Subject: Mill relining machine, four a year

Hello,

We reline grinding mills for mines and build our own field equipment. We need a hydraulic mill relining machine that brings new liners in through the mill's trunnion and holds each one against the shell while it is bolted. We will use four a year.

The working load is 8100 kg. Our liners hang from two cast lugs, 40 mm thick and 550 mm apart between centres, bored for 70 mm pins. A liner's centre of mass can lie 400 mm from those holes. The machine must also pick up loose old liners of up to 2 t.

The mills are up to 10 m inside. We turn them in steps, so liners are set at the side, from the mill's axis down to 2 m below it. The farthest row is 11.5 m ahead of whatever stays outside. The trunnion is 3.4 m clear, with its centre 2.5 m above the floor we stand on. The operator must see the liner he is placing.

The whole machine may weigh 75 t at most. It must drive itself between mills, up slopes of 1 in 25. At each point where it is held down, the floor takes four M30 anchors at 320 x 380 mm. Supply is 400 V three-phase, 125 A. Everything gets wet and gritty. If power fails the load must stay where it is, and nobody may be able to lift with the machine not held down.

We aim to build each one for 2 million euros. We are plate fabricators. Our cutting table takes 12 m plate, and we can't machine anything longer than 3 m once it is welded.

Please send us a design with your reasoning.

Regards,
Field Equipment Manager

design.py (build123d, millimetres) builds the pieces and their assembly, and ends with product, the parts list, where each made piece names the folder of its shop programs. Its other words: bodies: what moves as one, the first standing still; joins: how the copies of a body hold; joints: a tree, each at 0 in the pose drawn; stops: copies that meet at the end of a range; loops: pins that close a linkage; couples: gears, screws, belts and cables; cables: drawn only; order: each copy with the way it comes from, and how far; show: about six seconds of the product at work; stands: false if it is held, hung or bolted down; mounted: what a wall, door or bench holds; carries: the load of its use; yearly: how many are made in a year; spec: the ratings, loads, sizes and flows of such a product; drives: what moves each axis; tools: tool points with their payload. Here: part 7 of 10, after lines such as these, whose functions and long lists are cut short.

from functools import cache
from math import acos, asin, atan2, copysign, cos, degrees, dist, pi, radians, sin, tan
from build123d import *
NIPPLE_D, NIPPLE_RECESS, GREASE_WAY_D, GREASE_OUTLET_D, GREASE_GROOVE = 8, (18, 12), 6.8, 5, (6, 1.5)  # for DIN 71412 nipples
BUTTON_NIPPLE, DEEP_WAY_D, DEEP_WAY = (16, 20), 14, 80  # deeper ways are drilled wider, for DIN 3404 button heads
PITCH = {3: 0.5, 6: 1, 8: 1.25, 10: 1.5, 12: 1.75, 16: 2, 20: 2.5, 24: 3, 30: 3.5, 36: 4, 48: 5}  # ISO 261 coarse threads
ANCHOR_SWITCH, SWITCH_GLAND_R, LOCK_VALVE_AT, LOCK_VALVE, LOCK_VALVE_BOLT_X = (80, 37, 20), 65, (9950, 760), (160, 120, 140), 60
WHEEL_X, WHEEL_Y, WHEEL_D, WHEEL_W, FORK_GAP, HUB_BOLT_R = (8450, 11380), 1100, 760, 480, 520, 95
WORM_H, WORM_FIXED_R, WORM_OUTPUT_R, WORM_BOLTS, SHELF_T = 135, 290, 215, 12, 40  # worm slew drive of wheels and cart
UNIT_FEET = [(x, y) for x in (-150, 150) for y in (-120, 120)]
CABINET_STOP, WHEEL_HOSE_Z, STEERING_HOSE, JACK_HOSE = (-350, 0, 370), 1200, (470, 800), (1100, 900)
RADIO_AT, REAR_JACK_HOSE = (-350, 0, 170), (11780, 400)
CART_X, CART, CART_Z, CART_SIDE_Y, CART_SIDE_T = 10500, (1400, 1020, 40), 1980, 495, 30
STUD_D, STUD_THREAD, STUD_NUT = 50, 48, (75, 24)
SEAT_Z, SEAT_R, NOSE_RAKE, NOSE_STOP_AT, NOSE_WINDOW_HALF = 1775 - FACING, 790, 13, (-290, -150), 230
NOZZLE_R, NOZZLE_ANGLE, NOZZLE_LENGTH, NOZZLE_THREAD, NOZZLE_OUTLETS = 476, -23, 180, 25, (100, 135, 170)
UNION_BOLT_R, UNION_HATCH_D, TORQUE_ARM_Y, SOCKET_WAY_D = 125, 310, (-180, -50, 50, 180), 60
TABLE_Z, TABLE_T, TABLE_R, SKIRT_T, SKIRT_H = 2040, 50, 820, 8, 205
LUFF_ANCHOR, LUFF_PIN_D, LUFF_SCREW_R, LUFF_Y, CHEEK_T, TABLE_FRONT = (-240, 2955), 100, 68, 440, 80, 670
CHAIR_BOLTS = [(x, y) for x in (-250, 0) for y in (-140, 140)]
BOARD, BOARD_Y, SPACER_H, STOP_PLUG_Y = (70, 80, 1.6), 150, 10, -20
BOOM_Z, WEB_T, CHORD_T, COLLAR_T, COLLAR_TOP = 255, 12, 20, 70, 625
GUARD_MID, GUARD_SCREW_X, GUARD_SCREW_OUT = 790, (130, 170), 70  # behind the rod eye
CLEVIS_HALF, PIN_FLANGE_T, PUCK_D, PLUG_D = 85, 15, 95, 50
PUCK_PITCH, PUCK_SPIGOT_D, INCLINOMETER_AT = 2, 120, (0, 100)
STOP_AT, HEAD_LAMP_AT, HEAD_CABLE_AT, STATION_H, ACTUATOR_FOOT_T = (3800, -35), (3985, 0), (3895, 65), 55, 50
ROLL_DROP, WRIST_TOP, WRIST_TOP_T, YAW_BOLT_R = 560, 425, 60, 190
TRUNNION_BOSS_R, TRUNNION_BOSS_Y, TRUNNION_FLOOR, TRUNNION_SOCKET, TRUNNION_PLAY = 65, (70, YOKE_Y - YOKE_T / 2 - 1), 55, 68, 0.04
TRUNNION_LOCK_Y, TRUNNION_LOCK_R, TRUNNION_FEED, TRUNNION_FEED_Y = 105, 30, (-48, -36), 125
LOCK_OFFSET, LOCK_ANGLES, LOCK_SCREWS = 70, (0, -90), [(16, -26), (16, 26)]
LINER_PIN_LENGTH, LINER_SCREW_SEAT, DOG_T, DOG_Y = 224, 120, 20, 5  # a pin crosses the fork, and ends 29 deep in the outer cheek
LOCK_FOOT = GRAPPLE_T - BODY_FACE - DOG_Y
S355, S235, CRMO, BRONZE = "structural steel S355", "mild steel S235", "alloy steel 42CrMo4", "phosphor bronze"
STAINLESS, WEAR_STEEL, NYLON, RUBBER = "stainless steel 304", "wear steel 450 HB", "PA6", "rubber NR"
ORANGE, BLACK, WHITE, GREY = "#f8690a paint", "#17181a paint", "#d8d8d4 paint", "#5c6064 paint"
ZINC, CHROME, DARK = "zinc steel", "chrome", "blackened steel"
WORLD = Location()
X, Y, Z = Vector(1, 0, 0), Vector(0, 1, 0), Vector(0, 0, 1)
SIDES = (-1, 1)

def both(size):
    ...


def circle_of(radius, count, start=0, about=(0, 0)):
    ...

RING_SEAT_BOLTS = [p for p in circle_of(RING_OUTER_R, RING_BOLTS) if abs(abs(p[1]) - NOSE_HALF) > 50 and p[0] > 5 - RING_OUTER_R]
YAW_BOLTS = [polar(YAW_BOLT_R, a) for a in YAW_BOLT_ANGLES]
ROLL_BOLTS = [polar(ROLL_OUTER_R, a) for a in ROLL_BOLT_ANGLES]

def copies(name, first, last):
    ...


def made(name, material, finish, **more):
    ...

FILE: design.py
def bought(name, what, finish, kg=None, **more):
    return {name: {"bought": what, "finish": finish, **({"grams": kg * 1000} if kg else {}), **more}}


def threads(d, depth, along, *mouths, male=False, pitch=None):
    return [{"male": male, "d": d, "pitch": pitch or PITCH[d], "from": list(m), "to": list(Vector(m) + along * depth)} for m in mouths]


def spot(frame, *point):
    """A link's point in the product's frame."""
    return [round(v, 3) for v in (frame * Pos(*point)).position]


def way(frame, *vector):
    """A link's direction in the product's frame."""
    return [round(v, 6) for v in (frame * Pos(*vector)).position - frame.position]


def put(names, frame=WORLD, *moves):
    """A step of the assembly; the moves lead from the pieces' place outward."""
    if len(moves) == 1:
        return {"put": names, "from": way(frame, *Vector(moves[0]).normalized()), "travel": round(Vector(moves[0]).length)}
    return {"put": names, **({"path": [way(frame, *move) for move in moves]} if moves else {})}


def joint(name, kind, on, moves, frame, at, axis, span=None, **more):
    return {"name": name, "type": kind, "on": on, "moves": moves, "at": spot(frame, *at), "axis": way(frame, *axis), **({"range": list(span)} if span else {}), **more}


def pin(point, y=0):
    return (point[0], y, point[1])


def loop(one, other, frame, at):
    return {"between": [one, other], "at": spot(frame, *at), "axis": way(frame, *Y)}


def drive(name, fixed, moving, rated, peak, speed):
    return {"joint": name, "by": [fixed, moving], "rated": rated, "peak": peak, "speed": speed, "brake": True}


def stroke_ends(name, span, one, other):
    return [{"joint": name, "at": end, "between": [one, other]} for end in span]


PIECES = {
    **made("Keel plate", S355, ORANGE),
    **made("Box floor", S355, ORANGE),
    **made("Box web", S355, ORANGE),
    **made("Box rib", S355, ORANGE),
    **made("Box end", S355, ORANGE),
    **made("Girder", S355, ORANGE),
    **made("Counterweight beam", S355, ORANGE),
    **made("Tail beam", S355, ORANGE),
    **made("Jack cheek", S355, ORANGE),
    **made("Jack shelf", S355, ORANGE),
    **made("Saddle", S355, ORANGE),
    **made("Guide block", S355, ORANGE),
    **made("Wheel shelf", S355, ORANGE),
    **made("Sill", S355, ORANGE),
    **made("Deck bearer", S355, ORANGE),
    **made("Tray", S355, ORANGE),
    **made("Pump tray", S355, ORANGE),
    **made("Tray gusset", S355, ORANGE),
    **made("Trough leg", S235, ORANGE),
    **made("Carrier trough", S235, ORANGE),
    **made("Outrigger flange", S355, ORANGE),
    **made("Outrigger gusset", S355, ORANGE),
    **made("Rear gusset", S355, ORANGE),
    **made("Outrigger toe", S355, ORANGE),
    **bought("Outrigger bolt", "ISO4017 M24x80", ZINC),
    **bought("Jack barrel", "jack cylinder 150/110 x 150, 207 bar, with load-holding valve", BLACK, 36),
    **bought("Jack rod", "jack cylinder 150/110 x 150, 207 bar, with load-holding valve", CHROME, 34),
    **made("Fork crown", S355, ORANGE),
    **made("Fork leg", S355, ORANGE),
    **bought("Worm drive housing", "worm slew drive 21 inch, 90:1, 28 kNm, 385 kN axial, with orbital motor", GREY, 115,
             threads=threads(16, 35, Z, *[(*p, 0) for p in circle_of(WORM_FIXED_R, WORM_BOLTS, 15)])),
    **bought("Worm drive ring", "worm slew drive 21 inch, 90:1, 28 kNm, 385 kN axial, with orbital motor", DARK, 75,
             threads=threads(16, 35, -Z, *[(*p, WORM_H) for p in circle_of(WORM_OUTPUT_R, WORM_BOLTS)])),
    **bought("Worm drive bolt", "ISO4017 M16x70", ZINC),
    **bought("Wheel motor", "radial piston wheel motor 2100 cc with brake and polyurethane wheel 760 x 480, 26 t", GREY, 240,
             threads=[t for s in SIDES for t in threads(20, 45, Z * -s, *[(*p, s * FORK_GAP / 2) for p in circle_of(HUB_BOLT_R, 4, 45)])]),
    **bought("Wheel", "radial piston wheel motor 2100 cc with brake and polyurethane wheel 760 x 480, 26 t", "black rubber", 340),
    **made("Mount foot", S355, ORANGE),
    **made("Mount column", S355, ORANGE),
    **made("Mount head", S355, ORANGE),
    **made("Mount packer", S355, ORANGE),
    **bought("Hold down bolt", "hexagon bolt M36 x 300, grade 10.9", ZINC, 3.1,
             threads=threads(36, 300, -Z, (0, 0, 0), male=True)),
    **bought("Anchor switch", "ring load cell for an M36 bolt, 600 kN, IP67, with two limit switch outputs 24 V", "stainless steel", 0.6),
    **bought("Crane lock valve", "poppet valve 2/2, normally shut, 150 L/min, 350 bar, with position switch, 24 V 30 W", GREY, 16,
             threads=threads(12, 28, Z, *[(x, 0, 0) for x in both(LOCK_VALVE_BOLT_X)])),
    **bought("Cabinet", "control cabinet IP66 with 125 A inlet, isolator, earth-fault breaker, fused starters, 24 V 40 A supply, mobile controller and safety relay for stop and anchor circuits", "stainless steel", 48,
             threads=threads(12, 28, Z, *[(*p, 0) for p in UNIT_FEET]) + threads(8, 10, X, CABINET_STOP, RADIO_AT)),
    **bought("Supply inlet", "control cabinet IP66 with 125 A inlet, isolator, earth-fault breaker, fused starters, 24 V 40 A supply, mobile controller and safety relay for stop and anchor circuits", "red plastic", 1.5),
    **bought("Cabinet door", "control cabinet IP66 with 125 A inlet, isolator, earth-fault breaker, fused starters, 24 V 40 A supply, mobile controller and safety relay for stop and anchor circuits", "stainless steel", 7),
    **bought("Motor starter", "control cabinet IP66 with 125 A inlet, isolator, earth-fault breaker, fused starters, 24 V 40 A supply, mobile controller and safety relay for stop and anchor circuits", "grey plastic", 9),
    **bought("Power supply", "control cabinet IP66 with 125 A inlet, isolator, earth-fault breaker, fused starters, 24 V 40 A supply, mobile controller and safety relay for stop and anchor circuits", "aluminium", 3),
    **bought("Safety relay", "control cabinet IP66 with 125 A inlet, isolator, earth-fault breaker, fused starters, 24 V 40 A supply, mobile controller and safety relay for stop and anchor circuits", "yellow plastic", 0.4),
    **bought("Controller", "control cabinet IP66 with 125 A inlet, isolator, earth-fault breaker, fused starters, 24 V 40 A supply, mobile controller and safety relay for stop and anchor circuits", "aluminium", 1.4),
    **bought("Radio control", "radio control with stop button, and CAN receiver 24 V in its cradle, M8 stud", "yellow plastic", 1.2,
             threads=threads(8, 8, -Z, (0, 0, 0), male=True)),
    **bought("Tank", "hydraulic tank 380 L with return filter, breather and dump valve, filled", ORANGE, 480,
             threads=threads(12, 28, Z, *[(*p, 0) for p in UNIT_FEET])),
    **bought("Pump set", "motor IEC 225 45 kW 400 V with SAE C piston pump 85 cc, 207 bar with a switched second stage of 250, and chassis valves", GREY, 430,
             threads=threads(12, 28, Z, *[(*p, 0) for p in UNIT_FEET])),
    **bought("Oil cooler", "air-blast oil cooler 12 kW with circulating pump, 400 V", BLACK, 55,
             threads=threads(12, 28, Z, *[(*p, 0) for p in UNIT_FEET])),
    **bought("Unit bolt", "ISO4017 M12x40", ZINC),
    **bought("Earth stud", "earthing stud M10 with lug and lock nut", "brass", 0.08,
             threads=threads(10, 15, -Z, (0, 0, 0), male=True)),
    **made("Stand foot", S355, ORANGE),
    **made("Stand upright", S355, ORANGE),
    **made("Stand back", S355, ORANGE),
    **made("Stand gusset", S355, ORANGE),
    **bought("Beam gearbox", "bevel planetary gearbox 100:1 with 125 cc motor, spring brake and encoder, pinion m16 z14", GREY, 230),
    **bought("Beam pinion", "bevel planetary gearbox 100:1 with 125 cc motor, spring brake and encoder, pinion m16 z14", DARK, 62),
    **bought("Gearbox bolt", "ISO4762 M20x70", DARK),
    **made("Guide shim", STAINLESS, "stainless steel"),
    **made("Guide pad", BRONZE, "bronze"),
    **bought("Guide pad screw", "ISO4762 M12x35", ZINC),
    **bought("Grease nipple", "cone grease nipple M8, form A", ZINC, 0.005,
             threads=threads(NIPPLE_D, 6, -Z, (0, 0, 0), male=True)),
    **bought("Button nipple", "button-head grease nipple 22, M16", ZINC, 0.04,
             threads=threads(*BUTTON_NIPPLE, -Z, (0, 0, 0), male=True)),
    **made("Beam floor", S355, ORANGE),
    **made("Beam lug", S355, ORANGE),
    **made("Diaphragm", S355, ORANGE),
    **made("Beam web", S355, ORANGE),
    **made("Beam roof", S355, ORANGE),
    **made("Mouth doubler", S355, ORANGE),
    **made("Roller arch", S355, ORANGE),
    **bought("Buffer", "conical buffer 36 x 26 on a steel plate, M8 stud", "black rubber", 0.04,
             threads=threads(8, 12, -Z, (0, 0, 0), male=True)),
    **made("Ledge", S355, ORANGE),
    **made("Tail ledge", S355, ORANGE),
    **made("Side rail", S355, ORANGE),
    **bought("Rack", "hardened rack m16, 115 wide, on a bolting foot", DARK, 525),
    **made("Stop block", S355, ORANGE),
    **made("Inner flange", S355, ORANGE),
    **made("Inner lug", S355, ORANGE),
    **made("Inner web", S355, ORANGE),
    **made("Inner tail", S355, ORANGE),
    **made("Slipper", S355, ORANGE),
    **made("Slipper cheek", S355, ORANGE),
    **made("Slipper shim", STAINLESS, "stainless steel"),
    **made("Slipper pad", BRONZE, "bronze"),
    **bought("Slipper screw", "ISO4762 M16x60", ZINC),
    **made("Track", S355, ORANGE),
    **made("Track strip", WEAR_STEEL, "steel"),
    **made("Beam flange", S355, ORANGE),
    **made("Flange dowel", CRMO, "steel"),
    **bought("Beam cylinder", "cylinder 200/125 x 2400, 207 bar, spherical eyes, with counterbalance valve, 130 bar relief on the piston side and length sensor", BLACK, 225),
    **bought("Beam cylinder rod", "cylinder 200/125 x 2400, 207 bar, spherical eyes, with counterbalance valve, 130 bar relief on the piston side and length sensor", CHROME, 265),
    **made("Anchor pin", CRMO, "steel"),
    **made("Shoe block", S355, ORANGE),
    **made("Shoe cheek", S355, ORANGE),
    **made("Mouth roller", CRMO, DARK),
    **made("Roller bush", BRONZE, "bronze"),
    **made("Roller pin", CRMO, "steel"),
    **made("Drop cap", S355, BLACK),
    **bought("Cap screw", "ISO7380 M10x25", ZINC),
    **made("Wear shim", STAINLESS, "stainless steel"),
    **made("Wear pad", NYLON, "#26282a plastic"),
    **bought("Long peg", "ISO4026 M20x55", DARK),
    **made("Beam wiper", RUBBER, "black rubber"),
    **bought("Wiper screw", "ISO7380 M8x25", ZINC),
    **made("Cart bed", S355, ORANGE),
    **made("Cart side", S355, ORANGE),
    **made("Cart hook", S355, ORANGE),
    **bought("Cart wheel", "stud track roller 140 x 60, stud 50 with M48", "steel", 9,
             threads=threads(STUD_THREAD, STUD_NUT[1] + 7, -Z, (0, 0, 2 - CART_SIDE_T), male=True)),
    **bought("Cart wheel nut", "thin hexagon nut M48", ZINC, 0.6,
             threads=threads(STUD_THREAD, STUD_NUT[1], Z, (0, 0, 0))),
    **made("Cradle plate", S355, ORANGE),
    **made("Cradle rib", S355, ORANGE),
    **bought("Winch", "traction winch 10 kN with orbital motor and brake", GREY, 48),
    **bought("Winch drum", "traction winch 10 kN with orbital motor and brake", DARK, 22),
    **bought("Hose reel", "spring hose reel for 12 m of twin hose", GREY, 24),
    **bought("Return sheave", "rope sheave 130 on an M24 stud", ZINC, 2.5,
             threads=threads(24, 36, -Z, (0, 0, 0), male=True)),
    **made("Guide cap", S355, ORANGE),
    **bought("Guide bolt", "ISO4017 M24x110", ZINC),
    **made("Deck tie", S355, ORANGE),
    **made("Deck beam", S355, ORANGE),
    **made("Deck joist", S355, ORANGE),
    **made("Deck plate", S235, ORANGE),
    **made("Side toe board", S235, ORANGE),
    **made("End toe board", S235, ORANGE),
    **made("Inner toe board", S235, ORANGE),
    **bought("Stanchion", "ball stanchion 48.3, side mounted, weld-on steel", ORANGE, 6, material=S235),
    **made("Handrail", S235, ORANGE),
    **made("End handrail", S235, ORANGE),
    **made("Closure bend", S235, ORANGE),
    **made("Gate stile", S235, ORANGE),
    **made("Gate loop", S235, ORANGE),
    **bought("Gate hinge", "self-closing spring hinge with a stop at 90 degrees, weld-on steel", ORANGE, 0.35, material=S235),
    **bought("Gate hinge leaf", "self-closing spring hinge with a stop at 90 degrees, weld-on steel", ORANGE, 0.1, material=S235),
    **made("Mast cap", S235, ORANGE),
    **bought("Curtain post", "ball-top post 48.3, drilled on one side, weld-on steel", ORANGE, 5, material=S235),
    **made("Curtain arm", S235, ORANGE),
    **made("Curtain bar", S235, ORANGE),
    **made("Beacon mast", S235, ORANGE),
    **bought("Rail plug", "ribbed push-in end plug for tube 42.4 x 3.2", "#f8690a plastic", 0.01, material="PP"),
    **made("Curtain strip", RUBBER, "#34343a rubber"),
    **bought("Cover screw", "ISO7380 M8x16", ZINC),
    **bought("Beacon", "beacon with sounder 24 V 6 W, M12 stud", "#c9cdd0 plastic", 0.6,
             threads=threads(12, 12, -Z, (0, 0, 0), male=True)),
    **made("Stair post", S355, ORANGE),
    **made("Stair sill", S355, ORANGE),
    **made("Landing beam", S355, ORANGE),
    **made("Stair tie", S355, ORANGE),
    **made("Side brace", S355, ORANGE),
    **made("End brace", S355, ORANGE),
    **made("Stringer", S355, ORANGE),
    **made("Stringer foot", S355, ORANGE),
    **made("Fork pocket", S355, ORANGE),
    **made("Tread", S235, "#b9bcbf paint"),
    **made("Castor pad", S235, ORANGE),
    **made("Landing plate", S235, ORANGE),
    **made("Flap bracket", S235, ORANGE),
    **made("End flap", S235, ORANGE),
    **made("Side flap", S235, ORANGE),
    **bought("Side gate hinge", "self-closing spring hinge with a stop at 45 degrees, weld-on steel", ORANGE, 0.35, material=S235),
    **bought("Side gate hinge leaf", "self-closing spring hinge with a stop at 45 degrees, weld-on steel", ORANGE, 0.1, material=S235),
    **made("Guard hoop", S235, ORANGE),
    **made("Hoop bar", S235, ORANGE),
    **made("Picket", S235, ORANGE),
    **made("Landing toe board", S235, ORANGE),
    **made("Side gate hoop", S235, ORANGE),
    **made("Side gate bar", S235, ORANGE),
    **made("Side gate board", S235, ORANGE),
    **bought("Corner stanchion", "ball stanchion 48.3, undrilled, weld-on steel", ORANGE, 5, material=S235),
    **bought("Flight stanchion", "ball stanchion 48.3, drilled for a stair, weld-on steel", ORANGE, 5.5, material=S235),
    **bought("Inner flight stanchion", "ball stanchion 48.3, drilled for a stair, other hand, weld-on steel", ORANGE, 5.5, material=S235),
    **made("Gate strike", S235, ORANGE),
    **made("Side gate strike", S235, ORANGE),
    **made("Flight rail", S235, ORANGE),
    **bought("Castor fork", "braked swivel castor 220 with polyurethane wheel", ZINC, 3.5),
    **bought("Castor wheel", "braked swivel castor 220 with polyurethane wheel", "#d9b410 plastic", 4),
    **made("Nose floor", S355, ORANGE),
    **made("Nose side", S355, ORANGE),
    **made("Nose front", S355, ORANGE),
    **made("Stop guard", S235, ORANGE),
    **made("Ring seat", S355, ORANGE),
    **made("Front doubler", S355, ORANGE),
    **made("Middle doubler", S355, ORANGE),
    **made("Rear doubler", S355, ORANGE),
    **made("Nose flange", S355, ORANGE),
    **made("Flange rib", S355, ORANGE),
    **bought("Flange bolt", "socket cap screw M30 x 140, grade 10.9", DARK, 1.1,
             threads=threads(30, 140, -Z, (0, 0, 0), male=True)),
    **bought("Slew drive", "slewing gearbox, planetary 64:1, with 28 cc motor and spring brake, pinion m12 z14", GREY, 95),
    **bought("Slew pinion", "slewing gearbox, planetary 64:1, with 28 cc motor and spring brake, pinion m12 z14", DARK, 25),
    **bought("Grease nozzle", "greasing lance for open teeth, M16 x 180, adjustable, three outlets, with cone nipple", ZINC, 0.2,
             threads=threads(16, NOZZLE_THREAD, Z, (0, 0, 0), male=True)),
    **bought("Union stator", "rotary union, 3 ways 250 bar, with slew valve, encoder, and slip ring for 24 V 40 A, CAN and the stop loop's four cores", GREY, 45),
    **bought("Union rotor", "rotary union, 3 ways 250 bar, with slew valve, encoder, and slip ring for 24 V 40 A, CAN and the stop loop's four cores", "steel", 40,
             threads=threads(10, 25, -Z, *[(0, y, TABLE_Z - SEAT_Z) for y in TORQUE_ARM_Y[1:3]])),
    **made("Turret table", S355, ORANGE),
    **made("Ring spacer", S355, ORANGE),
    **made("Turret skirt", S235, ORANGE),
    **made("Turret apron", S235, ORANGE),
    **made("Table valance", S355, ORANGE),
    **made("Turret cheek", S355, ORANGE),
    **made("Pivot lug", S355, ORANGE),
    **made("Station wall", S235, ORANGE),
    **made("Station screen", S235, ORANGE),
    **made("Lamp mast", S235, ORANGE),
    **made("Chair bracket", S355, ORANGE),
    **made("Chair runner", S355, ORANGE),
    **made("Runner cap", S235, ORANGE),
    **made("Column spigot", S355, ORANGE),
    **made("Column quadrant", S355, ORANGE),
    **bought("Quadrant screw", "shoulder screw ISO 7379, 12 x 25, M10", DARK, 0.05,
             threads=threads(10, 16, -Z, (0, 0, 0), male=True)),
    **bought("Index plunger", "spring index plunger M16, pin 10, for a Bowden cable", "stainless steel", 0.09,
             threads=threads(16, 22, -Z, (0, 0, 0), male=True)),
    **bought("Index pin", "spring index plunger M16, pin 10, for a Bowden cable", "stainless steel", 0.03),
    **bought("Index knob", "pull knob for a Bowden cable, M8 bush", "black plastic", 0.02,
             threads=threads(8, 8, -Z, (0, 0, 0), male=True)),
    **made("Console column", S235, ORANGE),
    **made("Console block", S235, ORANGE),
    **made("Console floor", S235, ORANGE),
    **made("Console end", S235, ORANGE),
    **made("Handlebar", S235, ORANGE),
    **made("Joystick pod", S235, ORANGE),
    **made("Luff bush", BRONZE, "bronze"),
    **bought("Slewing ring", "roller slewing ring 1380, inner teeth m12 z82, sealed, with four grease ports and their O-rings in the mounting face", DARK, 265),
    **bought("Slewing race", "roller slewing ring 1380, inner teeth m12 z82, sealed, with four grease ports and their O-rings in the mounting face", DARK, 300,
             threads=threads(24, 55, Z, *[(*p, 0) for p in RING_SEAT_BOLTS])),
    **bought("Ring bolt", "ISO4017 M24x150", ZINC),
    **bought("Race bolt", "ISO4017 M24x100", ZINC),
    **made("Torque arm", S355, BLACK),
    **bought("Valve bank", "proportional valve bank, 6 sections, 120 L/min, 24 V CAN", BLACK, 38),
    **bought("IO module", "CAN input and output module IP67, 24 V 40 A, 16 fused outputs of up to 15 A", "aluminium", 2.2),
    **bought("Station bolt", "ISO4762 M8x60", ZINC),
    **made("Module hood", S235, WHITE),
    **made("Module hood end", S235, WHITE),
    **made("Valve hood", S235, WHITE),
    **made("Valve hood end", S235, WHITE),
    **bought("Hood handle", "T-handle 70, M8 stud", "black plastic", 0.05,
             threads=threads(8, 13, -Z, (0, 0, 0), male=True)),
    **bought("Handle nut", "ISO4032 M8", ZINC),
    **bought("Luff cylinder", "cylinder 220/100 x 900, 207 bar, clevis at each end, with counterbalance valve and pressure sensor", BLACK, 250,
             threads=[t for s in SIDES for t in threads(10, 30, Z * -s, *[(*p, s * CLEVIS_HALF) for p in circle_of(LUFF_SCREW_R, 4)])]),
    **bought("Luff rod", "cylinder 220/100 x 900, 207 bar, clevis at each end, with counterbalance valve and pressure sensor", CHROME, 105),
    **bought("Luff clevis", "cylinder 220/100 x 900, 207 bar, clevis at each end, with counterbalance valve and pressure sensor", BLACK, 32,
             threads=threads(8, 20, -Y, *[(-x, 136, z) for x in GUARD_SCREW_X for z in both(GUARD_SCREW_OUT)]) + [t for s in SIDES for t in threads(10, 30, Z * -s, *[(*p, s * CLEVIS_HALF) for p in circle_of(LUFF_SCREW_R, 4)])]),
    **made("Base floor", S355, ORANGE),
    **made("Base web", S355, ORANGE),
    **made("Base tail", S355, ORANGE),
    **made("Anchor lug", S355, ORANGE),
    **made("Base roof", S355, ORANGE),
    **made("Base collar", S355, ORANGE),
    **made("Heel plate", S355, ORANGE),
    **made("Heel plug", S355, ORANGE),
    **made("Heel hub", S355, ORANGE),
    **made("Base doubler", S355, ORANGE),
    **made("Cheek pad", S355, ORANGE),
    **made("Lug block", S355, ORANGE),
    **made("Luff lug", S355, ORANGE),
    **made("Lug cap", S355, ORANGE),
    **made("Lug wing", S355, ORANGE),
    **made("Middle chord", S355, ORANGE),
    **made("Middle tail", S355, ORANGE),
    **made("Middle web", S355, ORANGE),
    **made("Middle collar", S355, ORANGE),
    **made("Puck boss", S355, ORANGE, threads=threads(PUCK_D, 2 * WEB_T, Z, (0, 0, 0), pitch=PUCK_PITCH)),
    **made("Fly chord", S355, ORANGE),
    **made("Fly lug", S355, ORANGE),
    **made("Fly web", S355, ORANGE),
    **made("Head plate", S355, ORANGE),
    **bought("Fly cylinder", "cylinder 125/70 x 1000, 207 bar, spherical eyes, with counterbalance valve and length sensor", BLACK, 62),
    **bought("Fly cylinder rod", "cylinder 125/70 x 1000, 207 bar, spherical eyes, with counterbalance valve and length sensor", CHROME, 48),
    **bought("Pad peg", "ISO4026 M20x35", DARK),
    **made("Side pad", NYLON, "#26282a plastic"),
    **bought("Pad screw", "ISO7380 M10x20", DARK),
    **bought("Middle cylinder", "cylinder 160/90 x 1000 with head flange and slotted eye, 207 bar, counterbalance valve and length sensor", BLACK, 95),
    **bought("Middle cylinder rod", "cylinder 160/90 x 1000 with head flange and slotted eye, 207 bar, counterbalance valve and length sensor", CHROME, 78),
    **made("Puck plug", STAINLESS, "stainless steel", threads=threads(PUCK_D, CHORD_T, Z, (0, 0, 0), male=True, pitch=PUCK_PITCH)),
    **made("Puck", NYLON, "#26282a plastic"),
    **bought("Puck screw", "ISO7380 M10x40", DARK),
    **bought("Brush", "strip brush 500 in a steel holder", "black plastic", 0.5),
    **made("Pad retainer", STAINLESS, "stainless steel"),
    **made("Side retainer", STAINLESS, "stainless steel"),
    **bought("Blanking plug", "ribbed push-in blanking plug 50", "black plastic", 0.02, material="PP"),
    **bought("Inclinometer", "CAN inclinometer 24 V, M8 stud", "aluminium", 0.2,
             threads=threads(8, 8, -Z, (0, 0, 0), male=True)),
    **made("Duct spacer", S235, BLACK),
    **made("Pipe duct", S235, BLACK),
    **made("Pivot bush", BRONZE, "bronze"),
    **made("Pivot pin", CRMO, "steel"),
    **bought("Pin screw", "ISO4762 M10x30", DARK),
    **made("Clevis pin", CRMO, BLACK),
    **made("Rod guard", S235, BLACK),
    **made("Footrest frame", S235, WHITE),
    **made("Footrest plate", S235, WHITE),
    **bought("Reflector", "amber reflector 90 x 24, self-adhesive", "#e8590c plastic", 0.01),
    **made("Chair post", S355, ORANGE),
    **made("Chair pan", S235, ORANGE),
    **made("Armrest post", S355, ORANGE),
    **made("Armrest", S235, ORANGE),
    **made("Arm plate", S235, ORANGE),
    **bought("Seat suspension", "suspension seat with bellows, lap belt and locking slide rails", "black rubber", 13),
    **bought("Seat rail", "suspension seat with bellows, lap belt and locking slide rails", DARK, 4,
             threads=threads(10, 22, Z, *[(*p, 0) for p in CHAIR_BOLTS])),
    **bought("Seat cushion", "suspension seat with bellows, lap belt and locking slide rails", "#1d1e20 plastic", 5),
    **bought("Seat back", "suspension seat with bellows, lap belt and locking slide rails", "#46484b plastic", 6),
    **bought("Board spacer", "hexagon spacer M3 x 10, male and female", "brass", 0.002,
             threads=threads(3, 6, -Z, (0, 0, 0), male=True) + threads(3, 7, -Z, (0, 0, SPACER_H))),
    **made("Console board", "FR4", "green plastic"),
    **bought("Board screw", "ISO4762 M3x6", ZINC),
    **made("Console cover", S235, ORANGE),
    **bought("Display", "CAN display 24 V for load, reach and mode, M8 stud", "black plastic", 0.25,
             threads=threads(8, 8, -Z, (0, 0, 0), male=True)),
    **bought("Keypad", "CAN keypad 24 V, 12 lit keys, M8 stud", "black plastic", 0.2,
             threads=threads(8, 8, -Z, (0, 0, 0), male=True)),
    **bought("Release switch", "shrouded push button, two contacts, M8 stud", "yellow plastic", 0.06,
             threads=threads(8, 8, -Z, (0, 0, 0), male=True)),
    **bought("Stop button", "emergency stop mushroom 40, two break contacts, stud mounted", "red plastic", 0.08,
             threads=threads(8, 8, -Z, (0, 0, 0), male=True)),
    **bought("Joystick", "two-axis Hall joystick 5 V with thumb rocker and enabling trigger, M16 stud", "black plastic", 0.7,
             threads=threads(16, 22, -Z, (0, 0, 0), male=True)),
    **bought("Balloon lamp", "balloon lamp 800, LED 24 V 300 W, M12 stud", "white plastic", 8,
             threads=threads(12, 12, -Z, (0, 0, 0), male=True)),
    **bought("Work lamp", "LED work lamp 24 V 40 W, M8 stud", "black plastic", 0.7,
             threads=threads(8, 8, -Z, (0, 0, 0), male=True)),
    **bought("Lamp lens", "LED work lamp 24 V 40 W, M8 stud", "white plastic", 0.1),
    **bought("Yaw actuator", "helical rotary actuator 180 degrees, 65 kNm at 207 bar, foot mounted, with holding valve and encoder", BLACK, 330),
    **bought("Yaw shaft", "helical rotary actuator 180 degrees, 65 kNm at 207 bar, foot mounted, with holding valve and encoder", DARK, 190,
             threads=threads(20, 39, Z, *[(*p, WRIST_TOP - ROLL_DROP) for p in YAW_BOLTS])),
    **made("Head cover", S235, ORANGE),
    **made("Head lid", S235, ORANGE),
    **made("Stop hood", S235, ORANGE),
    **bought("Guard bolt", "ISO4017 M10x20", ZINC),
    **bought("Grommet", "grooved rubber grommet for a hole of 22 in a wall of 8", "black rubber", 0.004, material="rubber NBR"),
    **bought("Stop station", "lit stop station 24 V 2 W, M8 stud", "#8ee020 plastic", 0.3,
             threads=threads(8, 8, -Z, (0, 0, 0), male=True) + threads(8, 12, -Z, (0, 0, STATION_H))),
    **made("Wrist top", S355, ORANGE),
    **made("Bulkhead", S355, ORANGE),
    **made("Wrist skirt", S355, ORANGE),
    **made("Tail shelf", S355, ORANGE),
    **made("Yaw dowel", CRMO, "steel"),
    **bought("Yaw bolt", "ISO4762 M20x90", ZINC),
    **bought("Roll race", "ball slewing ring 640, hardened outer teeth m10 z62, sealed", DARK, 32),
    **bought("Roll ring", "ball slewing ring 640, hardened outer teeth m10 z62, sealed", DARK, 72,
             threads=threads(20, 45, -Z, *[(*p, 95) for p in ROLL_BOLTS])),
    **bought("Roll race bolt", "ISO4762 M20x100", ZINC),
    **bought("Roll drive", "planetary gearbox 70:1 with 40 cc motor, spring brake and encoder, case-hardened pinion m10 z12", BLACK, 58),
    **bought("Roll pinion", "planetary gearbox 70:1 with 40 cc motor, spring brake and encoder, case-hardened pinion m10 z12", DARK, 15),
    **bought("Roll drive bolt", "ISO4762 M12x140", ZINC),
    **bought("Roll union stator", "hollow rotary union 400 bore, 2 ways, 250 bar, with slip ring for 24 V and CAN", GREY, 34),
    **bought("Roll union rotor", "hollow rotary union 400 bore, 2 ways, 250 bar, with slip ring for 24 V and CAN", "steel", 32),
    **bought("Union screw", "ISO4762 M10x130", ZINC),
    **bought("Manifold screw", "ISO4762 M10x80", ZINC),
    **bought("Wrist manifold", "proportional valve manifold for two motors, with through ports, 24 V CAN", "aluminium", 14),
    **made("Yoke flange", S355, ORANGE),
    **made("Yoke side", S355, ORANGE),
    **made("Yoke roof", S355, ORANGE),
    **made("Idler hub", S355, ORANGE),
    **made("Idler arm", S355, ORANGE),
    **made("Idler bush", BRONZE, "bronze"),
    **bought("Pitch cylinder", "trunnion cylinder 200/80 x 320, rod side 250 bar, piston side 207, with a 42CrMo4 head bored 68 H7 for its pins, self-lubricating eye bush, CAN valve, counterbalance valve and length sensor", BLACK, 70,
             threads=threads(12, TRUNNION_BOSS_R - TRUNNION_LOCK_R, -Y, *[(0, TRUNNION_BOSS_R, z) for z in both(TRUNNION_LOCK_Y)])
             + threads(NIPPLE_D, 10, X, *[(*TRUNNION_FEED, z) for z in both(TRUNNION_FEED_Y)])),
    **bought("Pitch rod", "trunnion cylinder 200/80 x 320, rod side 250 bar, piston side 207, with a 42CrMo4 head bored 68 H7 for its pins, self-lubricating eye bush, CAN valve, counterbalance valve and length sensor", CHROME, 34),
    **made("Push link", CRMO, ORANGE),
    **made("Rod pin", CRMO, "steel"),
    **made("Link sleeve", S355, ORANGE),
    **made("Link bush", CRMO, "steel"),
    **made("Knuckle pin", CRMO, "steel"),
    **made("Pin disc", S355, BLACK),
    **bought("Disc screw", "ISO10642 M10x25", DARK),
    **made("Pitch pin", CRMO, "steel"),
    **made("Trunnion pin", CRMO, "steel"),
    **bought("Roll bolt", "ISO4017 M20x70", ZINC),
    **made("Roll drum", S235, ORANGE),
    **made("Drum strap", S235, ORANGE),
    **made("Pinion guard", S235, ORANGE),
    **made("Pinion guard end", S235, ORANGE),
    **made("Motor guard", S235, ORANGE),
    **made("Motor guard end", S235, ORANGE),
    **made("Hose guide", S235, GREY),
    **bought("Hose clip", "rubber-lined steel P-clip 40, band 25, for M8", DARK, 0.06),
    **made("Grapple back", S355, ORANGE),
    **made("Grapple lug", S355, ORANGE),
    **made("Grapple side", S355, ORANGE),
    **made("Rub strip", WEAR_STEEL, BLACK),
    **made("Grapple top", S355, ORANGE),
    **made("Foot side", S355, ORANGE),
    **made("Foot core", S355, ORANGE),
    **made("Cheek spacer", S355, ORANGE),
    **made("Grapple cheek", S355, ORANGE),
    **made("Pitch bush", CRMO, "steel"),
    **made("Pitch shim", STAINLESS, "stainless steel"),
    **made("Liner pin bush", BRONZE, "bronze"),
    **bought("Grapple manifold", "cartridge valve manifold, 4 functions, with switch inputs, 24 V CAN", "aluminium", 5),
    **bought("Lock cylinder", "block cylinder 36/20 x 80, 207 bar, with pilot check valve and end switches", BLACK, 2.6,
             threads=threads(8, 25, Z, *[(*p, LOCK_FOOT) for p in LOCK_SCREWS])),
    **bought("Lock rod", "block cylinder 36/20 x 80, 207 bar, with pilot check valve and end switches", CHROME, 0.35,
             threads=threads(12, DOG_T, Z, (0, 0, 0), male=True)),
    **made("Pin dog", S355, BLACK),
    **made("Liner pin", CRMO, DARK),
    **made("Clamp seat", S355, ORANGE),
    **bought("Clamp cylinder", "base-flange cylinder 140/100 x 160, 207 bar, hardened ram end, with pilot check valve and pressure switch", BLACK, 20),
    **bought("Clamp ram", "base-flange cylinder 140/100 x 160, 207 bar, hardened ram end, with pilot check valve and pressure switch", CHROME, 19),
    **made("Socket dome", S355, ORANGE),
    **bought("Dome plug", "ISO4762 M20x30", DARK),
    **made("Foot roller", CRMO, "#4b4e52 paint"),
    **made("Foot pin", CRMO, "steel"),
    **made("Tip cap", S355, BLACK),
    **bought("Tip screw", "ISO7380 M6x16", DARK),
    **bought("Grip cylinder", "cylinder 90/50 x 122, 207 bar, cross-tube eyes, with holding valve", BLACK, 13),
    **bought("Grip rod", "cylinder 90/50 x 122, 207 bar, cross-tube eyes, with holding valve", CHROME, 8),
    **made("Grip anchor pin", CRMO, "steel"),
    **made("Arm core", S355, ORANGE),
    **made("Arm side", S355, ORANGE),
    **made("Arm bush", BRONZE, "bronze"),
    **made("Arm roller", CRMO, "#4b4e52 paint"),
    **made("Arm pin", CRMO, "steel"),
    **made("Eye pin", CRMO, DARK),
    **bought("Eye pin screw", "ISO4026 M12x35", DARK),
    **bought("Lifting eye", "eye bolt M16, grade 8", "#a5141c paint", 0.3,
             threads=threads(16, 24, -Z, (0, 0, 0), male=True)),
    **made("Arm pivot pin", CRMO, "steel"),
    **made("Ring plate", S355, ORANGE),
    **bought("Load ring", "bolt-on load ring 10 t, four M20", "#e0308f paint", 5),
    **made("Grip cover", S235, ORANGE),
    **made("Star cap", S355, BLACK),
    **made("Link pin", CRMO, DARK),
    **made("Link cover", S235, ORANGE),
}

BODIES = {
    "chassis": ["Keel plate-1"],
    "jack 1": ["Jack rod-1"],
    "jack 2": ["Jack rod-2"],
    "jack 3": ["Jack rod-3"],
    "jack 4": ["Jack rod-4"],
    "steering 1": [
        "Fork crown-1", "Fork leg-1", "Fork leg-2", "Worm drive ring-1", "Wheel motor-1", *copies("Roll bolt", 1, 8),
        *copies("Worm drive bolt", 1, 12),
    ],
    "steering 2": [
        "Fork crown-2", "Fork leg-3", "Fork leg-4", "Worm drive ring-2", "Wheel motor-2", *copies("Roll bolt", 9, 16),
        *copies("Worm drive bolt", 13, 24),
    ],
    "steering 3": [
        "Fork crown-3", "Fork leg-5", "Fork leg-6", "Worm drive ring-3", "Wheel motor-3", *copies("Roll bolt", 17, 24),
        *copies("Worm drive bolt", 25, 36),
    ],
    "steering 4": [
        "Fork crown-4", "Fork leg-7", "Fork leg-8", "Worm drive ring-4", "Wheel motor-4", *copies("Roll bolt", 25, 32),
        *copies("Worm drive bolt", 37, 48),
    ],
    "wheel 1": ["Wheel-1"],
    "wheel 2": ["Wheel-2"],
    "wheel 3": ["Wheel-3"],
    "wheel 4": ["Wheel-4"],
    "beam pinion": ["Beam pinion-1"],
    "beam": [
        "Beam floor-1", "Beam lug-1", "Beam lug-2", *copies("Diaphragm", 1, 3), "Beam web-1", "Beam web-2", "Beam roof-1", "Mouth doubler-1",
        "Mouth doubler-2", "Ledge-1", "Ledge-2", *copies("Side rail", 1, 10), *copies("Worm drive bolt", 97, 136), "Rack-1", *copies("Stop block", 1, 4),
        *copies("Race bolt", 1, 12), "Beam cylinder-1", "Anchor pin-2", *copies("Wiper screw", 4, 6), "Shoe block-1", "Shoe block-2", "Shoe cheek-1",
        "Shoe cheek-2", "Guide pad-13", "Guide pad-14", *copies("Guide pad screw", 25, 28), "Roller pin-1", "Roller pin-2", "Drop cap-1",
        "Drop cap-2", *copies("Cap screw", 1, 10), "Wear pad-1", "Wear pad-2", *copies("Long peg", 1, 8), "Beam wiper-1", "Beam wiper-2",
        *copies("Wiper screw", 7, 10), "Winch-1", *copies("Unit bolt", 17, 22), "Hose reel-1", "Return sheave-1", *copies("Slipper screw", 17, 38),
        "Guide shim-13", "Guide shim-14", "Wear shim-1", "Wear shim-2", "Tail ledge-1", "Tail ledge-2", *copies("Grease nipple", 13, 20),
        "Button nipple-1", "Button nipple-2", "Roller arch-1", "Roller arch-2", *copies("Buffer", 1, 4), *copies("Guard bolt", 1, 10),
    ],
    "inner beam": [
        "Inner flange-1", "Inner flange-2", "Inner lug-1", "Inner lug-2", "Inner web-1", "Inner web-2", "Inner tail-1", "Inner tail-2", "Slipper-1",
        "Slipper-2", "Track-1", "Track-2", "Beam flange-1", *copies("Flange dowel", 1, 4), "Beam cylinder rod-1", "Anchor pin-1",
        *copies("Wiper screw", 1, 3), "Nose floor-1", "Nose side-1", "Nose side-2", "Nose front-1", "Ring seat-1", "Front doubler-1",
        "Front doubler-2", "Middle doubler-1", "Middle doubler-2", "Rear doubler-1", "Rear doubler-2", "Nose flange-1", *copies("Flange rib", 1, 6),
        *copies("Flange bolt", 1, 15), "Slew drive-1", "Slew drive-2", *copies("Slipper screw", 71, 82), "Union stator-1",
        "Yaw dowel-1", "Yaw dowel-2", "Grease nozzle-1", "Grease nozzle-2", *copies("Grease nipple", 55, 58),
        *copies("Unit bolt", 39, 42), "Slewing race-1", *copies("Race bolt", 13, 47), "Stop station-2", "Stop button-3", "Slipper cheek-1",
        "Slipper cheek-2", "Track strip-1", "Track strip-2", *copies("Slipper shim", 1, 8), *copies("Slipper pad", 1, 8),
        *copies("Slipper screw", 39, 70), "Stop guard-1",
    ],
    "roller 1": ["Mouth roller-1", "Roller bush-1"],
    "roller 2": ["Mouth roller-2", "Roller bush-2"],
    "cart": [
        "Cart bed-1", "Cart side-1", "Cart side-2", "Cart hook-1", "Cart hook-2", *copies("Cart wheel", 1, 4), *copies("Guide pad", 15, 18),
        *copies("Guide pad screw", 29, 36), "Worm drive housing-5", *copies("Worm drive bolt", 137, 148), *copies("Guide shim", 15, 18),
        *copies("Grease nipple", 21, 24), *copies("Cart wheel nut", 1, 4), "Lifting eye-2", "Lifting eye-3",
    ],
    "cradle": ["Worm drive ring-5", "Cradle plate-1", "Cradle rib-1", "Cradle rib-2", *copies("Worm drive bolt", 149, 160)],
    "winch drum": ["Winch drum-1"],
    "slew pinion 1": ["Slew pinion-1"],
    "slew pinion 2": ["Slew pinion-2"],
    "turret": [
        "Union rotor-1", "Turret table-1", "Ring spacer-1", "Turret skirt-1", "Turret apron-1", "Turret cheek-1", "Turret cheek-2", "Pivot lug-1",
        "Pivot lug-2", "Station wall-1", "Station wall-2", "Station screen-1", "Lamp mast-1", "Mast cap-4", "Chair bracket-1", "Chair bracket-2",
        "Chair runner-1", "Chair runner-2", "Column spigot-1", "Quadrant screw-1", "Table valance-1", "Reflector-1", "Reflector-2",
        "Luff bush-1", "Luff bush-2", "Slewing ring-1", *copies("Ring bolt", 1, 40), "Torque arm-1",
        *copies("Cap screw", 11, 18), "Valve bank-1", "IO module-1", *copies("Station bolt", 1, 8), "Module hood-1", "Module hood end-1",
        "Module hood end-2", "Valve hood-1", "Valve hood end-1", "Valve hood end-2", *copies("Cover screw", 11, 14), "Pivot pin-1", "Pivot pin-2",
        *copies("Pin screw", 1, 8), "Footrest frame-1", "Footrest plate-1", "Chair post-1", "Chair post-2", "Chair pan-1", "Armrest post-1",
        "Armrest-1", "Arm plate-1", "Arm plate-2", *copies("Station bolt", 9, 12), "Seat rail-1",
        "Balloon lamp-1", "Work lamp-1", "Work lamp-2", "Lamp lens-1", "Lamp lens-2",
        "Button nipple-3", "Button nipple-4", *copies("Hood handle", 1, 4), *copies("Handle nut", 1, 4),
        *copies("Runner cap", 1, 4),
    ],
    "luff barrel 1": ["Luff cylinder-1", "Clevis pin-3", *copies("Pin screw", 17, 20), "Button nipple-7"],
    "luff barrel 2": ["Luff cylinder-2", "Clevis pin-4", *copies("Pin screw", 21, 24), "Button nipple-8"],
    "luff rod 1": [
        "Luff rod-1", "Luff clevis-1", "Clevis pin-1", *copies("Pin screw", 9, 12), "Rod guard-1", "Cover screw-45", "Cover screw-46",
        "Button nipple-5",
    ],
    "luff rod 2": [
        "Luff rod-2", "Luff clevis-2", "Clevis pin-2", *copies("Pin screw", 13, 16), "Rod guard-2", "Cover screw-47", "Cover screw-48",
        "Button nipple-6",
    ],
    "boom": [
        "Base floor-1", "Base web-1", "Base web-2", "Base tail-1", "Anchor lug-1", "Anchor lug-2", "Base roof-1", "Base collar-1", "Heel plate-1",
        "Heel plate-2", "Heel hub-1", "Heel hub-2", "Base doubler-1", "Base doubler-2", "Cheek pad-1", "Cheek pad-2", "Lug block-1", "Lug block-2",
        "Luff lug-1", "Luff lug-2", "Lug cap-1", "Lug cap-2", "Lug wing-1", "Lug wing-2", "Middle cylinder rod-1", "Anchor pin-5",
        *copies("Wiper screw", 17, 19), *copies("Wear pad", 15, 20), *copies("Pad peg", 37, 48), *copies("Long peg", 9, 12), *copies("Brush", 1, 3),
        "Pad retainer-1", "Pad retainer-2", *copies("Cover screw", 15, 31), *copies("Blanking plug", 1, 4), *copies("Pivot bush", 1, 4),
        "Luff bush-3", "Luff bush-4", "Work lamp-4", "Lamp lens-4", *copies("Wear shim", 19, 24), *copies("Grease nipple", 35, 40), "Inclinometer-1",
        "Heel plug-1", "Heel plug-2", "Side retainer-1", "Side retainer-2",
    ],
    "middle": [
        "Middle chord-1", "Middle chord-2", "Middle tail-1", "Anchor lug-3", "Anchor lug-4", "Middle web-1", "Middle web-2", "Middle collar-1",
        "Puck boss-1", "Puck boss-2", "Fly cylinder-1", "Middle cylinder-1", *copies("Gearbox bolt", 13, 16), "Anchor pin-4",
        *copies("Wiper screw", 14, 16), "Wiper screw-20", "Wiper screw-21", *copies("Wear pad", 7, 14), *copies("Pad peg", 13, 36), "Side pad-3",
        "Side pad-4", *copies("Pad screw", 5, 8), "Puck plug-1", "Puck plug-2", "Puck-1", "Puck-2", "Puck screw-1", "Puck screw-2",
        *copies("Brush", 4, 6), "Pad retainer-3", "Pad retainer-4", *copies("Cover screw", 32, 44), *copies("Blanking plug", 5, 8), "Pipe duct-1",
        *copies("Wear shim", 9, 18), *copies("Grease nipple", 29, 34), "Duct spacer-1",
    ],
    "fly": [
        "Fly chord-1", "Fly chord-2", "Fly lug-1", "Fly lug-2", "Fly web-1", "Fly web-2", "Head plate-1", "Fly cylinder rod-1", "Anchor pin-3",
        *copies("Wiper screw", 11, 13), *copies("Wear pad", 3, 6), *copies("Pad peg", 1, 12), "Side pad-1", "Side pad-2", *copies("Pad screw", 1, 4),
        "Yaw actuator-1", *copies("Race bolt", 48, 59), "Head cover-1", "Head lid-1", "Stop hood-1", "Grommet-1", "Stop station-1",
        "Stop button-2", "Work lamp-3", "Lamp lens-3", *copies("Wear shim", 3, 8), *copies("Guard bolt", 27, 40),
    ],

    "wrist": [
        "Yaw shaft-1", "Wrist top-1", "Bulkhead-1", "Wrist skirt-1", "Wrist skirt-2", "Tail shelf-1", "Yaw dowel-3", "Yaw dowel-4",
        *copies("Yaw bolt", 1, 12), "Roll race-1", *copies("Roll race bolt", 1, 18), "Roll drive-1", "Roll drive-2", "Roll union stator-1",
        *copies("Manifold screw", 1, 4), "Wrist manifold-1", "Roll drum-1", *copies("Guard bolt", 41, 48), "Pinion guard-1", "Pinion guard-2",
        "Pinion guard end-1", "Pinion guard end-2", "Motor guard-1", "Motor guard end-1", "Hose guide-1", "Hose clip-1", "Station bolt-17", "Station bolt-18",
        *copies("Roll drive bolt", 1, 24), *copies("Union screw", 1, 4), "Drum strap-1", "Drum strap-2", *copies("Cap screw", 19, 22),
        *copies("Grease nipple", 43, 46),
    ],
    "yoke": [
        "Roll ring-1", "Roll union rotor-1", "Yoke flange-1", "Yoke side-1", "Yoke side-2", "Yoke roof-1", "Pitch pin-1", "Pitch pin-2",
        "Link bush-5", "Link bush-6", *copies("Roll bolt", 37, 62), *copies("Star cap", 1, 4),
        *copies("Cap screw", 33, 64), "Guide pad screw-45", "Guide pad screw-46", *copies("Grease nipple", 49, 52), "Pitch shim-1", "Pitch shim-2",
    ],
    "roll pinion 1": ["Roll pinion-1"],
    "roll pinion 2": ["Roll pinion-2"],
    "idler": [
        "Rod pin-1", "Pin disc-1", "Pin disc-2", "Disc screw-5", "Disc screw-6",
        "Idler hub-1", "Idler arm-1", "Idler arm-2", "Idler bush-1", "Idler bush-2", "Knuckle pin-1", "Pin disc-3", "Pin disc-4", "Disc screw-1",
        "Disc screw-2", "Grease nipple-41", "Grease nipple-42",
    ],
    "console": [
        "Console column-1", "Column quadrant-1", "Index plunger-1", "Index knob-1", "Console block-1", "Console floor-1", "Console end-1", "Console end-2",
        "Handlebar-1", "Handlebar-2", "Joystick pod-1", "Joystick pod-2", *copies("Board spacer", 1, 4), "Console board-1", *copies("Board screw", 1, 4),
        "Console cover-1", "Tip screw-1", "Tip screw-2", "Stop button-1", "Joystick-1", "Joystick-2", "Display-1", "Keypad-1", "Release switch-1",
    ],
    "index pin": ["Index pin-1"],
    "seat": ["Seat suspension-1", "Seat cushion-1", "Seat back-1"],
    "pitch barrel": ["Pitch cylinder-1", "Trunnion pin-1", "Trunnion pin-2", "Eye pin screw-5", "Eye pin screw-6", *copies("Grease nipple", 59, 62)],
    "pitch rod": ["Pitch rod-1"],
    "link": ["Push link-1", "Push link-2", *copies("Link bush", 1, 4), "Link cover-1", *copies("Cover screw", 65, 68)],
    "grapple": [
        "Grapple back-1", "Grapple lug-1", "Grapple lug-2", "Grapple side-1", "Grapple side-2", "Grapple top-1", "Foot side-1", "Foot side-2",
        "Foot core-1", *copies("Cheek spacer", 1, 4), *copies("Grapple cheek", 1, 4), "Pitch bush-1", "Pitch bush-2", "Liner pin bush-1",
        "Liner pin bush-2", "Lock cylinder-1", "Lock cylinder-2", *copies("Station bolt", 13, 16), *copies("Socket dome", 1, 4),
        *copies("Dome plug", 1, 4), *copies("Cover screw", 49, 64), "Foot roller-1", "Foot pin-1", "Tip cap-1", "Tip cap-2",
        *copies("Tip screw", 3, 10), "Grip anchor pin-1", "Pin disc-5", "Pin disc-6", "Disc screw-3", "Disc screw-4", "Arm pivot pin-1", "Drop cap-3",
        "Drop cap-4", *copies("Cap screw", 23, 32), "Load ring-1", *copies("Gearbox bolt", 17, 20), "Grip cover-1", *copies("Guard bolt", 49, 56),
        "Link pin-1", "Grease nipple-47", "Grease nipple-48", "Grease nipple-53", "Grease nipple-54", "Eye pin screw-3", "Eye pin screw-4",
        "Long peg-13", "Ring plate-1", "Grapple manifold-1", "Manifold screw-5", "Manifold screw-6", *copies("Pad screw", 9, 18), "Rub strip-1",
        "Clamp seat-1", "Clamp cylinder-1", *copies("Unit bolt", 45, 48), "Link sleeve-1",
        "Rub strip-2",
    ],
    "liner pin 1": ["Lock rod-1", "Pin dog-1", "Liner pin-1", "Roll drive bolt-25"],
    "liner pin 2": ["Lock rod-2", "Pin dog-2", "Liner pin-2", "Roll drive bolt-26"],
    "liner clamp": ["Clamp ram-1"],
    "grip barrel": ["Grip cylinder-1"],
    "grip rod": ["Grip rod-1"],
    "grip arm": [
        "Arm core-1", "Arm side-1", "Arm side-2", "Arm bush-1", "Arm bush-2", "Arm roller-1", "Arm pin-1", "Tip cap-3", "Tip cap-4",
        *copies("Tip screw", 11, 18), "Eye pin-1", "Eye pin screw-1", "Eye pin screw-2", "Lifting eye-1", "Long peg-14",
    ],
    "deck gate 1": ["Gate stile-1", "Gate loop-1", "Gate hinge leaf-1", "Gate hinge leaf-2"],
    "deck gate 2": ["Gate stile-2", "Gate loop-2", "Gate hinge leaf-3", "Gate hinge leaf-4"],
    "end gate": ["Guard hoop-1", "Hoop bar-1", "Landing toe board-1", *copies("Picket", 1, 3), "Gate hinge leaf-5", "Gate hinge leaf-6"],
    "side gate 1": [
        "Side gate hoop-1", "Side gate bar-1", "Side gate board-1", *copies("Picket", 4, 6), "Side gate hinge leaf-1", "Side gate hinge leaf-2",
    ],
    "side gate 2": [
        "Side gate hoop-2", "Side gate bar-2", "Side gate board-2", *copies("Picket", 7, 9), "Side gate hinge leaf-3", "Side gate hinge leaf-4",
    ],
}

# MAG fillet and bevel welds: each piece, and what it is welded to
WELDS = {
    "Box floor-1": ["Keel plate-1"], "Box web-1": ["Box floor-1"], "Box web-2": ["Box floor-1"], "Box rib-1": ["Box web-1", "Box web-2"],
    "Box rib-2": ["Box web-1", "Box web-2"], "Box rib-3": ["Box web-1", "Box web-2"], "Box rib-4": ["Box web-1", "Box web-2"],
    "Box end-1": ["Box floor-1", "Box web-1", "Box web-2"], "Box end-2": ["Box floor-1", "Box web-1", "Box web-2"],
    "Girder-1": ["Keel plate-1", "Box web-2"], "Girder-2": ["Keel plate-1", "Box web-2"],
    "Counterweight beam-1": ["Keel plate-1", "Girder-1", "Girder-2"], "Counterweight beam-2": ["Keel plate-1", "Counterweight beam-1"],
    "Tail beam-1": ["Keel plate-1", "Counterweight beam-2"], "Saddle-1": ["Box web-1", "Box web-2", "Box rib-1", "Box rib-2", "Box end-1"],
    "Saddle-2": ["Box web-1", "Box web-2", "Box rib-3", "Box rib-4", "Box end-2"],
    "Saddle-3": ["Counterweight beam-1", "Counterweight beam-2", "Tail beam-1"],
    "Saddle-4": ["Counterweight beam-1", "Counterweight beam-2", "Tail beam-1"], "Guide block-1": ["Saddle-1"], "Guide block-2": ["Saddle-2"],
    "Guide block-3": ["Saddle-3"], "Guide block-4": ["Saddle-4"], "Wheel shelf-1": ["Girder-1"], "Wheel shelf-2": ["Girder-2"],
    "Wheel shelf-3": ["Girder-1"], "Wheel shelf-4": ["Girder-2"], "Sill-1": ["Saddle-1", "Saddle-3", "Wheel shelf-1", "Wheel shelf-3"],
    "Sill-2": ["Saddle-2", "Saddle-4", "Wheel shelf-2", "Wheel shelf-4"], "Deck bearer-1": ["Girder-1", "Sill-1"],
    "Deck bearer-2": ["Girder-1", "Sill-1"], "Deck bearer-3": ["Girder-1", "Sill-1"], "Deck bearer-4": ["Girder-1", "Sill-1"],
    "Deck bearer-5": ["Girder-2", "Sill-2"], "Deck bearer-6": ["Girder-2", "Sill-2"], "Deck bearer-7": ["Girder-2", "Sill-2"],
    "Deck bearer-8": ["Girder-2", "Sill-2"], "Tray-1": ["Girder-1"], "Pump tray-1": ["Girder-2"], "Tray gusset-1": ["Girder-1", "Tray-1"],
    "Tray gusset-2": ["Girder-1", "Tray-1"], "Tray gusset-3": ["Girder-2", "Pump tray-1"], "Tray gusset-4": ["Girder-2", "Pump tray-1"],
    "Outrigger gusset-1": ["Outrigger flange-1"], "Outrigger gusset-2": ["Outrigger flange-1"],
    "Outrigger toe-1": ["Outrigger gusset-1", "Outrigger gusset-2"], "Outrigger gusset-3": ["Outrigger flange-2"],
    "Outrigger gusset-4": ["Outrigger flange-2"], "Outrigger toe-2": ["Outrigger gusset-3", "Outrigger gusset-4"],
    "Rear gusset-1": ["Outrigger flange-3"], "Rear gusset-2": ["Outrigger flange-3"],
    "Outrigger toe-3": ["Rear gusset-1", "Rear gusset-2"], "Rear gusset-3": ["Outrigger flange-4"],
    "Rear gusset-4": ["Outrigger flange-4"], "Outrigger toe-4": ["Rear gusset-3", "Rear gusset-4"], "Fork leg-1": ["Fork crown-1"],
    "Fork leg-2": ["Fork crown-1"], "Fork leg-3": ["Fork crown-2"], "Fork leg-4": ["Fork crown-2"], "Fork leg-5": ["Fork crown-3"],
    "Fork leg-6": ["Fork crown-3"], "Fork leg-7": ["Fork crown-4"], "Fork leg-8": ["Fork crown-4"], "Mount column-1": ["Mount foot-1"],
    "Mount head-1": ["Mount column-1"], "Mount column-2": ["Mount foot-2"], "Mount head-2": ["Mount column-2"],
    "Mount head-3": ["Mount foot-3"], "Mount head-4": ["Mount foot-4"],
    "Stand upright-1": ["Stand foot-1"], "Stand back-1": ["Stand upright-1"],
    "Stand gusset-1": ["Stand foot-1", "Stand upright-1"], "Stand gusset-2": ["Stand foot-1", "Stand upright-1"], "Beam lug-1": ["Beam floor-1"],
    "Beam lug-2": ["Beam floor-1"], "Diaphragm-1": ["Beam floor-1"], "Diaphragm-2": ["Beam floor-1"], "Diaphragm-3": ["Beam floor-1"],
    "Beam web-1": ["Beam floor-1", *copies("Diaphragm", 1, 3)], "Beam web-2": ["Beam floor-1", *copies("Diaphragm", 1, 3)],
    "Beam roof-1": [*copies("Diaphragm", 1, 3), "Beam web-1", "Beam web-2"], "Mouth doubler-1": ["Beam floor-1", "Beam web-1", "Beam roof-1"],
    "Mouth doubler-2": ["Beam floor-1", "Beam web-2", "Beam roof-1"], "Ledge-1": ["Beam web-1"], "Ledge-2": ["Beam web-2"],
    "Inner lug-1": ["Inner flange-1"], "Inner lug-2": ["Inner flange-1"], "Inner web-1": ["Inner flange-1"], "Inner web-2": ["Inner flange-1"],
    "Inner tail-1": ["Inner flange-1", "Inner web-1", "Inner web-2"],
    "Inner flange-2": ["Inner web-1", "Inner web-2", "Inner tail-1", "Inner tail-2"],
    "Slipper-1": ["Inner flange-1", "Inner flange-2", "Inner web-1"], "Slipper-2": ["Inner flange-1", "Inner flange-2", "Inner web-2"],
    "Track-1": ["Inner web-1", "Slipper-1"], "Track-2": ["Inner web-2", "Slipper-2"],
    "Beam flange-1": ["Inner flange-1", "Inner flange-2", "Inner web-1", "Inner web-2", "Track-1", "Track-2"], "Shoe cheek-1": ["Shoe block-1"],
    "Shoe cheek-2": ["Shoe block-2"], "Cart side-1": ["Cart bed-1"], "Cart side-2": ["Cart bed-1"], "Cart hook-1": ["Cart side-1"],
    "Cart hook-2": ["Cart side-2"], "Cradle rib-1": ["Cradle plate-1"], "Cradle rib-2": ["Cradle plate-1"], "Deck beam-1": ["Deck tie-1"],
    "Deck tie-2": ["Deck beam-1"], "Deck tie-3": ["Deck beam-1"], "Deck tie-4": ["Deck beam-1"], "Deck beam-2": copies("Deck tie", 1, 4),
    "Deck joist-1": ["Deck beam-1", "Deck beam-2"], "Deck joist-2": ["Deck beam-1", "Deck beam-2"],
    "Deck joist-3": ["Deck beam-1", "Deck beam-2"], "Deck joist-4": ["Deck beam-1", "Deck beam-2"],
    "Deck joist-5": ["Deck beam-1", "Deck beam-2"], "Deck joist-6": ["Deck beam-1", "Deck beam-2"],
    "Deck plate-1": ["Deck beam-1", "Deck beam-2", *copies("Deck joist", 1, 6)], "Side toe board-1": ["Deck plate-1"],
    "Side toe board-2": ["Deck plate-1"], "End toe board-1": ["Deck plate-1"], "End toe board-2": ["Deck plate-1"],
    "Stanchion-1": ["Deck beam-1"], "Stanchion-2": ["Deck beam-1"], "Stanchion-3": ["Deck beam-1"], "Stanchion-4": ["Deck beam-1"],
    "Stanchion-5": ["Deck beam-1"], "Stanchion-6": ["Deck beam-1"], "Stanchion-13": ["Deck joist-1"], "Stanchion-14": ["Deck joist-1"],
    "Stanchion-15": ["Deck joist-6"], "Stanchion-16": ["Deck joist-6"], "Handrail-1": copies("Stanchion", 1, 3),
    "Handrail-2": copies("Stanchion", 1, 3), "Handrail-3": copies("Stanchion", 4, 6), "Handrail-4": copies("Stanchion", 4, 6),
    "End handrail-1": ["Stanchion-13", "Stanchion-14"], "End handrail-2": ["Stanchion-13", "Stanchion-14"],
    "End handrail-3": ["Stanchion-15", "Stanchion-16"], "End handrail-4": ["Stanchion-15", "Stanchion-16"],
    "Closure bend-1": ["Stanchion-13", "End handrail-1", "End handrail-2"],
    "Closure bend-2": ["Stanchion-14", "End handrail-1", "End handrail-2"], "Closure bend-5": ["Stanchion-1", "Handrail-1", "Handrail-2"],
    "Closure bend-6": ["Stanchion-4", "Handrail-3", "Handrail-4"], "Mast cap-1": ["Deck plate-1"], "Curtain arm-1": ["Curtain post-1"],
    "Curtain bar-1": ["Curtain arm-1"], "Mast cap-2": ["Deck plate-1"], "Beacon mast-1": ["Mast cap-2"], "Mast cap-3": ["Beacon mast-1"],
    "Deck beam-3": ["Deck tie-5"], "Deck tie-6": ["Deck beam-3"], "Deck tie-7": ["Deck beam-3"], "Deck tie-8": ["Deck beam-3"],
    "Deck beam-4": copies("Deck tie", 5, 8), "Deck joist-7": ["Deck beam-3", "Deck beam-4"], "Deck joist-8": ["Deck beam-3", "Deck beam-4"],
    "Deck joist-9": ["Deck beam-3", "Deck beam-4"], "Deck joist-10": ["Deck beam-3", "Deck beam-4"],
    "Deck joist-11": ["Deck beam-3", "Deck beam-4"], "Deck joist-12": ["Deck beam-3", "Deck beam-4"],
    "Deck plate-2": ["Deck beam-3", "Deck beam-4", *copies("Deck joist", 7, 12)], "Side toe board-3": ["Deck plate-2"],
    "Side toe board-4": ["Deck plate-2"], "End toe board-3": ["Deck plate-2"], "End toe board-4": ["Deck plate-2"],
    "Stanchion-7": ["Deck beam-4"], "Stanchion-8": ["Deck beam-4"], "Stanchion-9": ["Deck beam-4"], "Stanchion-10": ["Deck beam-4"],
    "Stanchion-11": ["Deck beam-4"], "Stanchion-12": ["Deck beam-4"], "Stanchion-17": ["Deck joist-7"], "Stanchion-18": ["Deck joist-7"],
    "Stanchion-19": ["Deck joist-12"], "Stanchion-20": ["Deck joist-12"], "Handrail-5": copies("Stanchion", 7, 9),
    "Handrail-6": copies("Stanchion", 7, 9), "Handrail-7": copies("Stanchion", 10, 12), "Handrail-8": copies("Stanchion", 10, 12),
    "End handrail-5": ["Stanchion-17", "Stanchion-18"], "End handrail-6": ["Stanchion-17", "Stanchion-18"],
    "End handrail-7": ["Stanchion-19", "Stanchion-20"], "End handrail-8": ["Stanchion-19", "Stanchion-20"],
    "Closure bend-3": ["Stanchion-17", "End handrail-5", "End handrail-6"],
    "Closure bend-4": ["Stanchion-18", "End handrail-5", "End handrail-6"], "Closure bend-7": ["Stanchion-7", "Handrail-5", "Handrail-6"],
    "Closure bend-8": ["Stanchion-10", "Handrail-7", "Handrail-8"], "Stair sill-1": ["Stair post-1"], "Landing beam-1": ["Stair post-1"],
    "Stair tie-1": ["Stair post-1"], "Stair post-2": ["Stair tie-1"], "Stair sill-2": ["Stair post-2"], "Landing beam-2": ["Stair post-2"],
    "Stair tie-2": ["Stair sill-1", "Stair sill-2"], "Stair tie-3": ["Stair sill-1", "Stair sill-2"],
    "Stair tie-4": ["Stair post-1", "Stair post-2"], "Stair tie-5": ["Landing beam-1", "Landing beam-2"],
    "Side brace-1": ["Stair sill-1", "Landing beam-1"], "Side brace-2": ["Stair sill-2", "Landing beam-2"],
    "End brace-1": ["Stair post-1", "Stair post-2"], "Stringer-1": ["Stair sill-1", "Landing beam-1"],
    "Stringer-2": ["Stair sill-2", "Landing beam-2"], "Tread-1": ["Stringer foot-1", "Stringer foot-2"], "Tread-2": ["Stringer-1", "Stringer-2"],
    "Tread-3": ["Stringer-1", "Stringer-2"], "Tread-4": ["Stringer-1", "Stringer-2"], "Tread-5": ["Stringer-1", "Stringer-2"],
    "Castor pad-1": ["Stair post-1", "Stair sill-1", "Stair tie-1"], "Castor pad-2": ["Stair tie-1", "Stair post-2", "Stair sill-2"],
    "Castor pad-3": ["Stair sill-1", "Stair tie-3"], "Castor pad-4": ["Stair sill-2", "Stair tie-3"],
    "Landing plate-1": ["Stair post-1", "Stair post-2", "Landing beam-1", "Landing beam-2", "Stair tie-4", "Stair tie-5"],
    "Corner stanchion-1": ["Landing plate-1"], "Corner stanchion-2": ["Landing plate-1"], "Flight stanchion-1": ["Landing beam-1"],
    "Flight stanchion-2": ["Stringer-1"], "Flight stanchion-3": ["Stair sill-1", "Stringer-1"], "Inner flight stanchion-1": ["Landing beam-2"],
    "Inner flight stanchion-2": ["Stringer-2"], "Inner flight stanchion-3": ["Stair sill-2", "Stringer-2"],
    "Flight rail-1": copies("Flight stanchion", 1, 3), "Flight rail-2": copies("Flight stanchion", 1, 3),
    "Flight rail-3": copies("Inner flight stanchion", 1, 3), "Flight rail-4": copies("Inner flight stanchion", 1, 3),
    "Gate strike-3": ["Corner stanchion-1"], "Side gate strike-1": ["Flight stanchion-1"], "Side gate strike-2": ["Inner flight stanchion-1"],
    "Gate strike-1": ["Closure bend-6"], "Gate strike-2": ["Closure bend-8"],
    "Clamp seat-1": ["Grapple side-1", "Grapple side-2"],
    "Nose side-1": ["Nose floor-1"], "Nose side-2": ["Nose floor-1"], "Nose front-1": ["Nose side-1", "Nose side-2"],
    "Ring seat-1": ["Nose side-1", "Nose side-2"], "Front doubler-1": ["Nose side-1", "Ring seat-1"],
    "Front doubler-2": ["Nose side-2", "Ring seat-1"], "Middle doubler-1": ["Nose side-1", "Ring seat-1"],
    "Middle doubler-2": ["Nose side-2", "Ring seat-1"], "Rear doubler-1": ["Nose side-1", "Ring seat-1"],
    "Rear doubler-2": ["Nose side-2", "Ring seat-1"],
    "Nose flange-1": ["Nose floor-1", "Nose side-1", "Nose side-2", "Ring seat-1", "Rear doubler-1", "Rear doubler-2"],
    "Flange rib-1": ["Ring seat-1", "Nose flange-1"], "Flange rib-2": ["Ring seat-1", "Nose flange-1"],
    "Flange rib-3": ["Ring seat-1", "Nose flange-1"], "Flange rib-4": ["Ring seat-1", "Nose flange-1"],
    "Flange rib-5": ["Ring seat-1", "Nose flange-1"], "Flange rib-6": ["Ring seat-1", "Nose flange-1"], "Ring spacer-1": ["Turret table-1"],
    "Turret skirt-1": ["Turret table-1"], "Turret apron-1": ["Turret table-1", "Turret skirt-1"], "Turret cheek-1": ["Turret table-1"],
    "Turret cheek-2": ["Turret table-1"], "Pivot lug-1": ["Turret table-1"], "Pivot lug-2": ["Turret table-1"],
